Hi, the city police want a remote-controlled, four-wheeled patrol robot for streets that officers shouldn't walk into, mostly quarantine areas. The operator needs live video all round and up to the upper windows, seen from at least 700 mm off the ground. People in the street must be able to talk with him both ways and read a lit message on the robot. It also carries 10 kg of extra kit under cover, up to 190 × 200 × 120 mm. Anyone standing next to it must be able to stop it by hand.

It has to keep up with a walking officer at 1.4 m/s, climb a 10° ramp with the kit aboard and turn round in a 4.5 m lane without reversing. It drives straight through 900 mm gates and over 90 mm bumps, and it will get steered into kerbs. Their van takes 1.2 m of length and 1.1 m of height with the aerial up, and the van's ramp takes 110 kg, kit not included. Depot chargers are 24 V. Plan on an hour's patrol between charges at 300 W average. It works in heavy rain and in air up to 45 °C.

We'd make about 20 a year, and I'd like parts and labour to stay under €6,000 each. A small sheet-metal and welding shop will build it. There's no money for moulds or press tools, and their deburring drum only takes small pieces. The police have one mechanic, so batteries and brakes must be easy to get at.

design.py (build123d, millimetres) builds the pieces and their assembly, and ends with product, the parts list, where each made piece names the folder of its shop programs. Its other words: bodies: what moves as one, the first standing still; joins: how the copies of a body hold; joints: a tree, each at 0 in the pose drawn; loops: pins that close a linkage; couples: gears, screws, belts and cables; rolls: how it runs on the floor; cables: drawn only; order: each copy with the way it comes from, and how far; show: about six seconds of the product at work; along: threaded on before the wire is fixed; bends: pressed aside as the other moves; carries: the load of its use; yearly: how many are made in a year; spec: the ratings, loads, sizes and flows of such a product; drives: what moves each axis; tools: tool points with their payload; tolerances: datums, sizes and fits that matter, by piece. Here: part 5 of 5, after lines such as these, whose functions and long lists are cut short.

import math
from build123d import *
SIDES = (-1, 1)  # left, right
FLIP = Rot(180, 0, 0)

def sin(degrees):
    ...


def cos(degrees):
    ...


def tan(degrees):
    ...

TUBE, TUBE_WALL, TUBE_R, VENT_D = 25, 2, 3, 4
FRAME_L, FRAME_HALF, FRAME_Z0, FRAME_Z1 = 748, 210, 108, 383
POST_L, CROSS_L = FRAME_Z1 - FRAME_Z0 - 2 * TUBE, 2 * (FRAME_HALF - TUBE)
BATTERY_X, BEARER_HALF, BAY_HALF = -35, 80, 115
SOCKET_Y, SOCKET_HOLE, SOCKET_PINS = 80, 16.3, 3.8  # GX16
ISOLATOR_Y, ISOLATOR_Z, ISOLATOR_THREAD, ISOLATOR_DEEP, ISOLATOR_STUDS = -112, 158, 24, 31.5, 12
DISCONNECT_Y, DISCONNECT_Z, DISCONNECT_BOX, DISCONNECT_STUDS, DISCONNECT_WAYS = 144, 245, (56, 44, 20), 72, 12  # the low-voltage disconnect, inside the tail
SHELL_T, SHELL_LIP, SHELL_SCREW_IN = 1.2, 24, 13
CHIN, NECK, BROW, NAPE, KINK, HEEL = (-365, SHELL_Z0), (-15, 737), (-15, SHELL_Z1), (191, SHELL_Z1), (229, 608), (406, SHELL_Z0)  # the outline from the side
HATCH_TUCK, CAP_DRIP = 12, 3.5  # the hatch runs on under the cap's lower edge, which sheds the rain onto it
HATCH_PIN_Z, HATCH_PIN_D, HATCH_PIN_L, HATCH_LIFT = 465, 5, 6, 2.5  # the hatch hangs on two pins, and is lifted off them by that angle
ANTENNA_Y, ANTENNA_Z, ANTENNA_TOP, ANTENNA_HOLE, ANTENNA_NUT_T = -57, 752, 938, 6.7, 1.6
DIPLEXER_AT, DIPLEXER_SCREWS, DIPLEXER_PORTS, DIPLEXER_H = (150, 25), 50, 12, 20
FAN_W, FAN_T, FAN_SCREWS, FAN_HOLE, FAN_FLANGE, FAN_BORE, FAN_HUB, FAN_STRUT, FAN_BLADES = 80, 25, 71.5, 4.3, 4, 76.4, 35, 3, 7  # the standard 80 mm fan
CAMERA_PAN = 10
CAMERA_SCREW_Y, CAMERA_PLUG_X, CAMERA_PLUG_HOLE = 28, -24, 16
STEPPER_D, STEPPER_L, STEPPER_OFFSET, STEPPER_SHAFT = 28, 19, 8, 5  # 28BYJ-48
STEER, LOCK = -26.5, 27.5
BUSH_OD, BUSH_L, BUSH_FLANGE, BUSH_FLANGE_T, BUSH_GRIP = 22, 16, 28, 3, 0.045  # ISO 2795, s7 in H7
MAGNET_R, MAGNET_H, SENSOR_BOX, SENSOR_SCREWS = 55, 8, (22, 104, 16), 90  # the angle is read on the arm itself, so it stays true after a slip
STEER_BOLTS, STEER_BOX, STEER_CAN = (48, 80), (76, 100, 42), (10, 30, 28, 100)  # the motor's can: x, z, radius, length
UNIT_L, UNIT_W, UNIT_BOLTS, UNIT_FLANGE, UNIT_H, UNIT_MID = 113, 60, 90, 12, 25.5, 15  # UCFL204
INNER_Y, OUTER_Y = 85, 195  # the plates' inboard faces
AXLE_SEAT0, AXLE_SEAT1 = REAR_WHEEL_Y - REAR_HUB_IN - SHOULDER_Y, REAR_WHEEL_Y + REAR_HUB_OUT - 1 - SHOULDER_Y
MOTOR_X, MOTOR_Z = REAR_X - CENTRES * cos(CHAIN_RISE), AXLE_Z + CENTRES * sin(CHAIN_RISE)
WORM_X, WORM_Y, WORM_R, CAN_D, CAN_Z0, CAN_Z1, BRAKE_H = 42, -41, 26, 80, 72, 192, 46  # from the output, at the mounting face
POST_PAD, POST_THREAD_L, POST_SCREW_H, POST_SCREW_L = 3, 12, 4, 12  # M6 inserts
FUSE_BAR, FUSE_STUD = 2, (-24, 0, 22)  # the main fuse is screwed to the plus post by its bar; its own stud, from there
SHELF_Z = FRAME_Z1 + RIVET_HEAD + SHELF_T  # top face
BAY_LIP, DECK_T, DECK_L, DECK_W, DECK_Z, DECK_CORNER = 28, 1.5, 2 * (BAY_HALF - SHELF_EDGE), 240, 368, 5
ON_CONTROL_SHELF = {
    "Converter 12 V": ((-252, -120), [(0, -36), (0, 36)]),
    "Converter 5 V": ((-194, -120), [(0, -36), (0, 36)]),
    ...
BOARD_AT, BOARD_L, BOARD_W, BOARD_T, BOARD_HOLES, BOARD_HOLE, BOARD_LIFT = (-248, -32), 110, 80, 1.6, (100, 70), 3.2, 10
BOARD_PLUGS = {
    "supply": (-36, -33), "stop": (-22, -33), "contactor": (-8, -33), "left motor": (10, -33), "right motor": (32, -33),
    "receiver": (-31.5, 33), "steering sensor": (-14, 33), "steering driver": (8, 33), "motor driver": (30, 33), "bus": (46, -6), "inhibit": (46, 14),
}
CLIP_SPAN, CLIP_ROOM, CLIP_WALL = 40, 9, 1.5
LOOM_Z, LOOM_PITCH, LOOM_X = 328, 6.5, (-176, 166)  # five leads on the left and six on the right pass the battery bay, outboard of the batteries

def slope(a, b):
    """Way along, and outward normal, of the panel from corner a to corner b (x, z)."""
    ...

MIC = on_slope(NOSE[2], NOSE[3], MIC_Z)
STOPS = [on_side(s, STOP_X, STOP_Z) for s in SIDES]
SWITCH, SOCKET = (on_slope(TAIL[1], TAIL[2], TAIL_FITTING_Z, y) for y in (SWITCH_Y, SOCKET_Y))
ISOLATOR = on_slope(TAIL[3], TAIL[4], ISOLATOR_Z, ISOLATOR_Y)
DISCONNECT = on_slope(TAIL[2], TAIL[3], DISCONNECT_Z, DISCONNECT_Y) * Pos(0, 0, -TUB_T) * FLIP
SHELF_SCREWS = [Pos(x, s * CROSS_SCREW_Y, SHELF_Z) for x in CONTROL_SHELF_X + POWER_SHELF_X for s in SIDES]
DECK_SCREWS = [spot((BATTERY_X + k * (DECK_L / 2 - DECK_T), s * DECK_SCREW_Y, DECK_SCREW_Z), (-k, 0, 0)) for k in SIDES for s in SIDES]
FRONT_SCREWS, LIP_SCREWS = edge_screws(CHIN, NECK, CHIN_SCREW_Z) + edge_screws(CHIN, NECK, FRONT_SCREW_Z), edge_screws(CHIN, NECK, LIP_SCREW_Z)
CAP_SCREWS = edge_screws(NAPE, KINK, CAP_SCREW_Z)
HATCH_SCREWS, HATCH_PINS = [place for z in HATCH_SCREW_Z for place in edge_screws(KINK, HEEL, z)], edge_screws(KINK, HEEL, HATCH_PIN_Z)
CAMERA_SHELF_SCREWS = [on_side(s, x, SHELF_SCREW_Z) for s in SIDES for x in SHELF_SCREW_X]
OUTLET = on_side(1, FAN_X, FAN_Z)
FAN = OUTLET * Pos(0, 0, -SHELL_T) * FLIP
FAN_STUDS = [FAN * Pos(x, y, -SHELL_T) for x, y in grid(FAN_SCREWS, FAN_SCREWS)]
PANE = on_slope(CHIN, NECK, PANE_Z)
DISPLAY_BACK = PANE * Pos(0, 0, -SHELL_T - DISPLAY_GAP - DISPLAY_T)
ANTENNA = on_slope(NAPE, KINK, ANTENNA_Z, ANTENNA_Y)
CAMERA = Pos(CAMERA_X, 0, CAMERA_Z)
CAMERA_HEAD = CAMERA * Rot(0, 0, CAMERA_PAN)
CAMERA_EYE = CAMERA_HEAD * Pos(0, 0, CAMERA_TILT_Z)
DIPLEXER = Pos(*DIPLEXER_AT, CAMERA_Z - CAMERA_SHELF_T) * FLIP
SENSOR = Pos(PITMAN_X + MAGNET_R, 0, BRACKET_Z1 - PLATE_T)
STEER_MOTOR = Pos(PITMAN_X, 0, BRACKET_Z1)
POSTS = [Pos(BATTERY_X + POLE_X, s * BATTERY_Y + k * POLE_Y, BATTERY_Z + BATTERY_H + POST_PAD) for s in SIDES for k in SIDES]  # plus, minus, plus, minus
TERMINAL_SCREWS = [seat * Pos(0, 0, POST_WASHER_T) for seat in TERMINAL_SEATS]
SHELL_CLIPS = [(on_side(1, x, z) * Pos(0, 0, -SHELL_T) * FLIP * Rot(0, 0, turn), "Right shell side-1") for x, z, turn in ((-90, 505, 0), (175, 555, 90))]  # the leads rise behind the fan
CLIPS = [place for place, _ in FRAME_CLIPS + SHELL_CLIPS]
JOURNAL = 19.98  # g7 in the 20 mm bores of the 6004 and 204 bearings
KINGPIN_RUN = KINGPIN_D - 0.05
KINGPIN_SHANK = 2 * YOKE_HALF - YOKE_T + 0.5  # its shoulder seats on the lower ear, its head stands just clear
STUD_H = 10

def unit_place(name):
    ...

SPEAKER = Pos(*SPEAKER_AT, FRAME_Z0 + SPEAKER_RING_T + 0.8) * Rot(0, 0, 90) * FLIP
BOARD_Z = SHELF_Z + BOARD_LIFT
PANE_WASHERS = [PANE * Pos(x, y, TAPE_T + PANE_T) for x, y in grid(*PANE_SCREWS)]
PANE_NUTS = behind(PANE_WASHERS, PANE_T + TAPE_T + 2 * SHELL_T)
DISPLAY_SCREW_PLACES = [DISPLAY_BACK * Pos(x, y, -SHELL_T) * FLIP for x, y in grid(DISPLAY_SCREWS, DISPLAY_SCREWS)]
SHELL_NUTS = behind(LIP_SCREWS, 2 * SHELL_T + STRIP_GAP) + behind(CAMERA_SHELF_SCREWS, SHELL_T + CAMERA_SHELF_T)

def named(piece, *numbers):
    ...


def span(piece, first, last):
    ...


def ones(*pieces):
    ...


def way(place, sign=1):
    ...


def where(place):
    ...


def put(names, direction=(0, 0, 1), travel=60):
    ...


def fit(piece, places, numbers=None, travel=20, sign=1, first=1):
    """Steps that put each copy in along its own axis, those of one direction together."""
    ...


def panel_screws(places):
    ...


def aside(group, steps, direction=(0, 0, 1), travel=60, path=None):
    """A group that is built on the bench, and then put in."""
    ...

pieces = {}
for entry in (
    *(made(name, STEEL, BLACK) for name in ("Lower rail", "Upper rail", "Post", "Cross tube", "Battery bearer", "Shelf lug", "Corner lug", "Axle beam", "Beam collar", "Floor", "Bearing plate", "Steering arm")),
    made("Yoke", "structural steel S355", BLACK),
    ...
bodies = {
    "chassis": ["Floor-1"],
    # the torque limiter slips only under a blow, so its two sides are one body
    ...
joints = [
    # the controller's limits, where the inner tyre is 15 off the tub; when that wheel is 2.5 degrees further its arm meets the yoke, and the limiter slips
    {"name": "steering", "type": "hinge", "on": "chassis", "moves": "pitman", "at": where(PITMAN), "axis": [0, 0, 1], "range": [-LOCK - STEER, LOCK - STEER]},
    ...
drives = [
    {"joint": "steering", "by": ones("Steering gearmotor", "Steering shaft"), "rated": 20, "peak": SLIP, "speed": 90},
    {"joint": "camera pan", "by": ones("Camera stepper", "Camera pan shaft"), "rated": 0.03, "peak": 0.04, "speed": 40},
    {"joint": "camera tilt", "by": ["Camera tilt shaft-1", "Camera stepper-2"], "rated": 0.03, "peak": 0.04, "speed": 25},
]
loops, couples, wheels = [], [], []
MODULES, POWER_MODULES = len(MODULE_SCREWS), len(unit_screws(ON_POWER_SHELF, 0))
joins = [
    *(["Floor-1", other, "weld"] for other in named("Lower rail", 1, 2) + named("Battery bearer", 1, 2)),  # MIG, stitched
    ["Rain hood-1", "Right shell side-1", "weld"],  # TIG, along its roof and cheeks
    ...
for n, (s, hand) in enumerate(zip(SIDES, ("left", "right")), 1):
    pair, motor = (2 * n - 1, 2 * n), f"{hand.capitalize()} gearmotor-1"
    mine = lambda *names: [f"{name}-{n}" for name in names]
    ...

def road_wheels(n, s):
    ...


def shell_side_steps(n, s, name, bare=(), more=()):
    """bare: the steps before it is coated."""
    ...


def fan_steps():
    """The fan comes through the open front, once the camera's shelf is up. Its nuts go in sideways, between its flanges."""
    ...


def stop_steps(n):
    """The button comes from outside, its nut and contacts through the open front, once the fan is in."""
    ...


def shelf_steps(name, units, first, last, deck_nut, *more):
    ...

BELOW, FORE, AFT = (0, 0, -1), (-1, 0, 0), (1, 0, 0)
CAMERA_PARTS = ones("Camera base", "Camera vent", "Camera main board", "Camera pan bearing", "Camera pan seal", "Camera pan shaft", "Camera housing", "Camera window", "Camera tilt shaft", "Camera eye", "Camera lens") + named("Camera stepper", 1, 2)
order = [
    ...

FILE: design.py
    *shelf_steps("Control shelf", ON_CONTROL_SHELF, POWER_MODULES + 1, MODULES, 7, *put(span("Board standoff", 1, 4)), *put(span("Board screw", 1, 4), BELOW, 15), *put(ones("Control board")), *put(span("Board screw", 5, 8), travel=15)),

    *panel_screws(SHELF_SCREWS),
    # batteries, with the isolator off; the minus lead goes on last
    *put(named("Battery", 1, 2), travel=260), *put(ones("Battery spacer"), travel=130), *aside("battery clamp", [*put(ones("Battery clamp")), *put(ones("Battery pad"), BELOW)], travel=130), *put(span("Clamp washer", 1, 2)), *put(span("Clamp screw, thread lock", 1, 2), travel=145),
    *put(ones("Main fuse"), travel=20), *put(span("Terminal spring washer", 1, 4), travel=20), *put(span("Terminal screw", 1, 4), travel=20), *put(span("Terminal boot", 1, 5), travel=20),
    *put(ones("Equipment deck"), travel=100), *fit("Deck screw, thread lock", DECK_SCREWS),
    # shell
    *put(named("Shell gasket", 1, 2) + ones("Nose gasket")), *shell_side_steps(1, -1, "Left shell side"),
    *shell_side_steps(2, 1, "Right shell side", [*fit("Clinch stud", FAN_STUDS, sign=-1), *put(ones("Rain hood"), way(OUTLET))], fit("Cable clip", CLIPS[8:], first=9)),
    *aside("camera shelf", [*put(ones("Camera shelf")), *fit("Clinch nut M5", SHELL_NUTS[2:], travel=10, first=3), *put(CAMERA_PARTS), *put(span("Module screw", MODULES + 5, MODULES + 6), BELOW, 15),
                            *put(ones("Diplexer"), BELOW, 30), *put(span("Through screw", 5, 6), travel=20), *put(span("Through nut", 5, 6), BELOW, 20)], path=[[0, -7, -24], [0, 0, -126], [-380, 0, 0]]),  # up along the left side, past the fan's studs
    *fit("Shell screw, thread lock", CAMERA_SHELF_SCREWS, first=3), *fan_steps(), *stop_steps(1), *stop_steps(2),
    *aside("cap", [*put(ones("Cap")), *put(ones("Camera seal"), BELOW, 20),
                   *put(ones("Antenna socket"), way(ANTENNA, -1), 20), *put(ones("Antenna nut"), way(ANTENNA), 15), *put(ones("Antenna"), way(ANTENNA), 20)], travel=250), *panel_screws(CAP_SCREWS),
    *aside("front panel", [*put(ones("Front panel")), *aside("display", [*put(ones("Display tray")), *fit("Clinch nut M4", PANE_NUTS, travel=10, first=MODULES + 1), *put(ones("Display"), way(PANE)), *fit("Module screw", DISPLAY_SCREW_PLACES, first=MODULES + 7)], way(PANE, -1)),
                           *put(ones("Window tape"), way(PANE)), *put(ones("Display window"), way(PANE)), *fit("Window washer", PANE_WASHERS), *fit("Module screw", PANE_WASHERS, first=MODULES + 1)], path=[[-40, 0, 4], [-80, 0, 80]]),
    *panel_screws(FRONT_SCREWS), *fit("Shell screw, thread lock", LIP_SCREWS),
    {"group": "hatch", "steps": [*put(ones("Hatch")), *fit("Hatch pin", HATCH_PINS, sign=-1)]},
    {"put": ["@hatch"], "turn": {"at": [KINK[0], 0, KINK[1]], "axis": [0, -1, 0], "angle": HATCH_LIFT}, "path": [[round(v, 3) for v in along.rotate(Axis.Y, -HATCH_LIFT) * travel] for along, travel in zip(slope(KINK, HEEL), (HATCH_TUCK + 6, 60))]},
    *fit("Hatch screw", HATCH_SCREWS),
    *road_wheels(1, -1), *road_wheels(2, 1),
]


def lead(d, colour, *corners, moving=()):
    """A cable through those corners, each rounded to 3.3 diameters. moving: the bodies that carry its last corners; the others are on the chassis."""
    points, on = [Vector(corner) for corner in corners], ["chassis"] * (len(corners) - len(moving)) + list(moving)
    ways = [(b - a).normalized() for a, b in zip(points, points[1:])]
    through = [(on[0], points[0], ways[0])]
    for body, corner, before, after in zip(on[1:], points[1:], ways, ways[1:]):
        setback = 3.3 * d * tan(before.get_angle(after) / 2)
        through += [(body, corner - before * setback, before), (body, corner + after * setback, after)]
    through.append((on[-1], points[-1], ways[-1]))
    return {"d": d, "finish": f"{colour} rubber", "through": [[body, [round(v, 2) for v in point], [round(v, 4) for v in along]] for body, point, along in through]}


def inside(place, *corners):
    return [where(place * Pos(corner)) for corner in corners]


def at(unit, x, y, z):
    """A terminal of a module."""
    return where(unit_place(unit) * Pos(x, y, z))


def plug(name):
    return [BOARD_AT[0] + BOARD_PLUGS[name][0], BOARD_AT[1] + BOARD_PLUGS[name][1], BOARD_Z + BOARD_T]


def rise(point, z):
    return [point, [point[0], point[1], z]]


def drop(point, z):
    return rise(point, z)[::-1]


def arch(a, b, z):
    return rise(a, z) + drop(b, z)


def into(place, depth, run=25, y=0):
    """The last straight to the back of a fitting in a panel."""
    return [where(place * Pos(0, y, -depth - run)), where(place * Pos(0, y, -depth))]


def clipped(k, y, below, above=405):
    """The straight down through a clip on a cross tube."""
    x = where(CLIPS[k] * Pos(0, 0, CLIP_WALL + CLIP_ROOM / 2))[0]
    return [(x, y, above), (x, y, below)]


def shell_clips(offset):
    """Aft through the lower clip in the shell and up through the upper one, offset from their middles."""
    return [where(clip * Pos(run, offset, CLIP_WALL + CLIP_ROOM / 2)) for clip, _ in SHELL_CLIPS for run in (offset - 40, 30 - offset)]


def loom(side, lane, front_z, rear_z=None):
    """Down beside the control shelf, aft through the clip on the middle post, and up behind the power shelf. Lane 0 is the highest."""
    y, z = side * (CROSS_L / 2 - CLIP_WALL - CLIP_ROOM / 2), LOOM_Z + (2.5 - lane) * LOOM_PITCH
    front, rear = LOOM_X[0] - lane * LOOM_PITCH, LOOM_X[1] + lane * LOOM_PITCH
    return [(front, y, front_z), (front, y, z), (rear, y, z), (rear, y, rear_z)]


def disconnect_way(k, run):
    """The last straight to a terminal of the low-voltage disconnect: 1 in, 0 out, -1 minus."""
    return inside(DISCONNECT, *((0, k * DISCONNECT_WAYS, DISCONNECT_BOX[2] + 9 + z) for z in (run, 0)))


def socket_pole(angle):
    return inside(SOCKET, *((SOCKET_PINS * cos(angle), SOCKET_PINS * sin(angle), z) for z in (-38, -13.5)))


DRIVER_PLUS, DRIVER_MINUS = at("Motor driver", -25, -24, 26), at("Motor driver", -25, 24, 26)
MOTOR_BOOTS = [[MOTOR_X + WORM_X - CAN_D / 2 - 4.5, s * (INNER_Y + WORM_Y) - 6 * k, MOTOR_Z + CAN_Z1 - 25] for s in SIDES for k in SIDES]
BRAKE_CAPS = [[MOTOR_X + WORM_X, s * (INNER_Y + WORM_Y), MOTOR_Z + CAN_Z1 + BRAKE_H] for s in SIDES]
FUSE_WAYS = [at("Fuse block", x, -13, 21) for x in (-18, -6, 6, 18)]
POLES = [where(POSTS[0] * Pos(FUSE_STUD) * Pos(0, 0, STUD_H)), *(where(screw * Pos(0, 0, POST_SCREW_H)) for screw in TERMINAL_SCREWS[1:])]
MAIN_LEAD_Z = FRAME_Z1 - TUBE - CLIP_WALL - CLIP_ROOM / 2

# Supply rails; each branch is fused for its own section, and the frame carries no current:
#   24 V drive   two 12 V 26 Ah batteries in series > 80 A fuse on the plus post > isolator > contactor > motor driver; 36 A rated, 88 A for seconds, 10 mm2
#   24 V steer   behind the contactor > 5 A branch fuse > steering driver; 1.5 mm2
#   24 V charge  ahead of the contactor > 7.5 A branch fuse > charge socket; 1.5 mm2. It also charges with the power switch off
#   24 V aux     ahead of the contactor > 10 A branch fuse > low-voltage disconnect > power switch and its lamp > fuse block > control board (3 A fuse), fan (1 A) and both converters (5 A each); 5 A, 1.5 mm2
#   24 V coils   control board > both stop buttons (NC, in series) > contactor coil (0.25 A) and both brakes (0.5 A each), each switched to ground by the board
#   12 V, 5 A    converter > router, amplifier;      5 V, 10 A   converter > display, and the camera on its 2 A outlet
#   5 V, 1 A     the control board's own regulator > receiver, encoders, steering sensor
# Left and right gearmotor: channels 1 and 2 of the motor driver, 18 A rated, 44 A peak, 4 mm2; brake and encoder by a six-core lead to the board.
# Steering gearmotor: the steering driver, 3 A rated, 8 A limit, 1.5 mm2; the board reads its current, and stops it after 2 s over 5 A. The steering sensor has a three-core lead to the board.
# Contactor: the board precharges the drivers from the coils' rail through 33 ohm, to some 3 V under the battery. It arms only if it finds the bus there; a bus at the battery's voltage is a welded contact.
# The bypass diode returns braking current to the battery when the contactor is open.
# Battery state: the board sends the battery's voltage and its faults (welded contact, steering trip, stop button) to the receiver's telemetry input, and so to the operator's handset, which warns under 23.4 V at rest.
# After 60 s under 21.5 V the disconnect sheds every load, and with them the contactor; it closes again on charge.
# Fan: it runs whenever the power switch is on, by its own two-core lead from the fuse block.
# Charge inhibit: the charger's plug links the socket's third pole to minus, which holds contactor and brakes off on the board, whatever the controller commands.
# Camera pan and tilt: the camera's own board, commanded over Wi-Fi inside the shell. Either stop button drops the contactor and closes the brakes; video stays on.
# Each of the board's plugs fits its own header only, by its series or its number of pins; the two motors' plugs are alike, and have one pin-out.
# Intercom: microphone > router; router > amplifier > loudspeaker.
# The steel shell shuts radio out, so the receiver (2.4 GHz) and the router (4G) share the one whip through the diplexer.
# Grey, yellow and white leads, and the black ones of converters, steering motor and microphone, have two cores or more and are drawn as one
cables = [
    # batteries and drives
    lead(7, "red", *rise(POLES[0], MAIN_LEAD_Z), (300, POLES[0][1], MAIN_LEAD_Z), (345, ISOLATOR_Y - ISOLATOR_STUDS, 320), *into(ISOLATOR, ISOLATOR_DEEP + STUD_H, 18, -ISOLATOR_STUDS)),
    lead(7, "black", *arch(POLES[1], POLES[2], 302)),
    lead(7, "black", *rise(POLES[3], MAIN_LEAD_Z), *rise((182, POLES[3][1], MAIN_LEAD_Z), 452), *drop(DRIVER_MINUS, 452)),
    lead(7, "red", *rise(at("Contactor", 0, -14, 62), 478), (250, ISOLATOR_Y + ISOLATOR_STUDS, 445), *clipped(0, ISOLATOR_Y + ISOLATOR_STUDS, 320), *into(ISOLATOR, ISOLATOR_DEEP + STUD_H, 18, ISOLATOR_STUDS)),
    lead(7, "red", *arch(at("Contactor", 0, 14, 62), DRIVER_PLUS, 476)),
    *(lead(4.5, colour, *arch(at("Motor driver", 25, y, 26), boot, z)) for colour, y, boot, z in zip(("red", "black") * 2, (-30, -14, 14, 30), MOTOR_BOOTS, (430, 436, 442, 448))),
    # short feeds of 4 mm2 from either stud of the contactor to the bypass diode and the branch fuses; only the main fuse is ahead of them
    lead(4.5, "red", *rise(at("Bypass diode", 7, 0, 14), SHELF_Z + 55), at("Contactor", 0, -19, 55)),
    lead(4.5, "red", *arch(at("Bypass diode", -7, 0, 14), at("Contactor", -5, 10, 56), 494)),
    lead(4.5, "red", at("Contactor", 5, 14, 55), at("Contactor", 24, 14, 58), *drop(at("Branch fuses", 17, -14, 21), 445)),
    lead(4.5, "red", at("Contactor", -5, -14, 55), at("Contactor", -28, -14, 58), (84, -30, 445), *drop(at("Branch fuses", -17, 7, 21), 445)),
    lead(3, "red", *rise(at("Branch fuses", 17, 0, 21), 462), (265, 0, 458), (330, 100, 440), *clipped(1, 114, 335), *socket_pole(240)),
    lead(3, "red", *rise(at("Branch fuses", 17, 14, 21), 456), (245, 20, 458), (320, 128, 438), *clipped(1, DISCONNECT_Y - DISCONNECT_WAYS, DISCONNECT_Z), disconnect_way(1, 0)[1]),
    lead(3, "red", *disconnect_way(0, 24)[::-1], *into(SWITCH, 22, y=-5.5)),
    lead(3, "black", *disconnect_way(-1, 14)[::-1], *into(SWITCH, 22, 12, 8)),
    # the left loom: signals
    lead(3, "grey", *rise(plug("motor driver"), 440), *loom(-1, 0, 440, 482), (150, -20, 494), *drop(at("Motor driver", -25, 0, 21), 486)),
    lead(5, "grey", *rise(plug("right motor"), 432), *loom(-1, 1, 432, 482), *drop(BRAKE_CAPS[1], 490)),
    lead(5, "grey", *rise(plug("left motor"), 444), *loom(-1, 2, 444, 476), *drop(BRAKE_CAPS[0], 476)),
    lead(3, "grey", *rise(plug("contactor"), 452), *loom(-1, 3, 452, 436), (150, -128, 424), (70, -126, 432), *drop(at("Contactor", -31, 0, 30), 432)),
    lead(3, "grey", *rise(plug("inhibit"), 460), *loom(-1, 4, 460, 468), (280, 60, 485), (330, 110, 450), *clipped(1, 120, 312), *socket_pole(0)),
    # the right loom: supplies
    lead(3, "red", *rise(at("Steering driver", 15, 11, 19), 452), *loom(1, 0, 452, 470), *drop(at("Branch fuses", -17, -14, 21), 468)),
    lead(3, "black", *rise(at("Steering driver", 15, 19, 19), 444), *loom(1, 1, 444, 436), *drop(at("Motor driver", -19, 19, 26), 430)),
    lead(3, "black", *rise(at("Fuse block", 35, 10, 26), 430), *loom(1, 2, 430, 428), *drop(at("Motor driver", -19, 29, 26), 424)),
    lead(3, "black", at("Fuse block", 33, 15, 19), at("Fuse block", 33, 28, 19), *loom(1, 3, SHELF_Z + 19, 450), (320, 128, 456), *clipped(1, 126, 328), *socket_pole(120)),
    lead(3, "red", *rise(at("Fuse block", 33, -10, 26), 436), *loom(1, 4, 436, 442), *clipped(1, 139, 335), *into(SWITCH, 22)),
    lead(3, "black", *rise(at("Fuse block", 31, 10, 26), 424), *loom(1, 5, 424, 434), *clipped(1, 146, 345), *into(SWITCH, 22, y=5.5)),
    # on the control shelf
    lead(4, "grey", *arch(FUSE_WAYS[0], plug("supply"), 436)),
    lead(4, "grey", *arch(FUSE_WAYS[2], at("Converter 12 V", -19, 14, 27), 464)),
    lead(4, "grey", *arch(FUSE_WAYS[3], at("Converter 5 V", -19, 14, 27), 470)),
    lead(3.5, "black", *arch(at("Converter 12 V", 19, 14, 27), at("Router", -30, -15, 27), 454)),
    lead(3.5, "black", *arch(at("Converter 12 V", 19, -14, 27), at("Amplifier", 15, -20, 21), 426)),
    lead(3, "grey", *arch(plug("steering driver"), at("Steering driver", 15, -15, 19), 420)),
    lead(2.5, "red", *arch(plug("bus"), at("Steering driver", 18, 11, 19), 448)),
    lead(3, "grey", *arch(at("Receiver", 0, 14, 19), plug("receiver"), 428)),
    lead(3, "grey", *arch(at("Router", 30, -15, 27), at("Amplifier", 15, 20, 21), 428)),
    # down ahead of the control shelf
    lead(5, "black", *rise(at("Steering driver", -15, 0, 19), 423), *clipped(2, 90, 335, 422), *drop(where(STEER_MOTOR * Pos(STEER_CAN[0], 130, STEER_CAN[1] + STEER_CAN[2])), 330)),
    lead(4, "grey", *rise(plug("steering sensor"), 422), *clipped(3, -58, 335, 420), (-230, -85, 310), *inside(SENSOR, (0, -85, -8), (0, -SENSOR_BOX[1] / 2, -8))),
    lead(4, "grey", *rise(at("Amplifier", -15, -20, 21), 422), (-200, -82, 420), *clipped(3, -82, 340, 420), (-260, -120, 320), *drop(where(SPEAKER * Pos(0, 37, -21.3)), 260)),
    lead(3.5, "black", *rise(at("Router", -30, 15, 27), 432), (-290, 112, 430), *clipped(2, 108, 330, 422), *into(MIC, 20, 30)),
    # up into the shell; the stop buttons' lead keeps to the left side, clear of the batteries' way out, and crosses over high up
    lead(4, "yellow", *rise(plug("stop"), 458), (-208, -179, 458), (-208, -170, 490), (-100, -146, 560), *into(STOPS[0], 47, 30, -5)),
    lead(4, "yellow", *into(STOPS[0], 47, y=5)[::-1], *into(STOPS[1], 47, y=-5)),
    lead(4, "black", *rise(at("Converter 5 V", 19, -14, 27), 490), (-120, 15, 510), *into(DISPLAY_BACK, 12, 30, 15)),
    lead(3.5, "white", *rise(at("Converter 5 V", 19, 14, 27), 484), (-170, 130, 500), *shell_clips(6), *into(CAMERA * Pos(CAMERA_PLUG_X, 0, 0), 0, 70)),
    lead(3, "grey", *rise(FUSE_WAYS[1], 496), *shell_clips(14), *inside(FAN, (0, -FAN_W / 2 - 15, 2), (0, -FAN_W / 2, 2))),
    lead(3, "black", *rise(at("Receiver", 0, -12, 24), 478), *shell_clips(-12), *into(DIPLEXER * FLIP, DIPLEXER_H, 60)),
    lead(3, "black", *rise(at("Router", 0, 15, 32), 490), *shell_clips(-3), *into(DIPLEXER * FLIP, DIPLEXER_H, 50, DIPLEXER_PORTS)),
    lead(3, "black", *into(DIPLEXER * FLIP, DIPLEXER_H, 30, -DIPLEXER_PORTS)[::-1], (165, ANTENNA_Y, 690), *into(ANTENNA, SHELL_T + 10, 13)),
    lead(1.5, "blue", *inside(CAMERA, (-14, -14, 7.2), (-14, -14, 20), (STEPPER_OFFSET - 11, -8, 20))),
    # the ribbons to the camera's sensor and tilt motor lie in a loose turn under the housing, and rise through its floor
    *(lead(0.6, colour, *inside(CAMERA, (-22, y, 7.2), (-22, y, z)), *inside(CAMERA_HEAD, (0, 28, z), (26, 12, z), (24, -16, z), (0, -26, z), (-12, y / 5 - 14, z), (-12, y / 5 - 9, z), (-12, y / 5 - 9, 43)),
           *inside(CAMERA_EYE, (-3, y / 5 - 12, -24), *end), moving=["camera head"] * 5 + ["camera eye"] * 3)
      for colour, y, z, end in (("orange", 14, 33, [(-3, -9, -6), (-11.4, -9, -6)]), ("blue", 19, 35, [(8, -8, -4), (8, -1, -4)]))),
]

product = {
    "name": "Four-wheeled police patrol robot (outdoor unmanned ground vehicle)",
    "yearly": 20,
    "pieces": pieces,
    "bodies": bodies,
    "joins": joins,
    "joints": joints,
    "loops": loops,
    "couples": couples,
    "drives": drives,
    "rolls": {"along": [-1, 0, 0], "wheels": wheels},
    "bends": [["Left rod boot-1", "Track rod-1"], ["Right rod boot-1", "Track rod-2"]],
    # Added equipment is screwed or strapped on the deck over the battery bay
    "tools": [{"on": "Equipment deck-1", "at": [BATTERY_X, 0, DECK_Z + DECK_T], "payload_kg": 10}],
    "carries": [{"on": ones("Equipment deck"), "newtons": 100}],
    "tolerances": {
        "Rear axle": {"general": "ISO 2768-mK", "features": [{"at": [-JOURNAL / 2, 0, z], "size": "js7", "ra": 0.8} for z in (-UNIT_MID, (AXLE_SEAT0 + AXLE_SEAT1) / 2)]},
        "Stub axle": {"general": "ISO 2768-mK", "features": [{"at": [JOURNAL / 2, 0, 0], "size": "js7", "ra": 0.8}]},
        "Kingpin": {"general": "ISO 2768-mK", "features": [{"at": [KINGPIN_RUN / 2, 0, KINGPIN_SHANK / 2], "size": "js7", "ra": 0.8}]},
        "Knuckle": {"general": "ISO 2768-mK", "features": [{"at": [-BUSH_OD / 2, 0, 0], "size": "H7"}]},
    },
    "cables": cables,
    "order": order,
    "show": [
        {"move": {"steering": -STEER, "camera pan": -CAMERA_PAN}, "seconds": 0.8},
        {"move": {"roll": 900}, "seconds": 1.8},
        {"move": {"camera pan": 110, "camera tilt": 45}, "seconds": 1.2},
        {"move": {"camera pan": -100, "camera tilt": 0, "steering": LOCK - STEER}, "seconds": 1.4},
        {"move": {"camera pan": 0, "steering": 0}, "seconds": 1},
    ],
    "spec": {"grams": 90000, "volts": 24, "watts": 300, "run_hours": 1, "use": "vehicle, outdoor"},
}
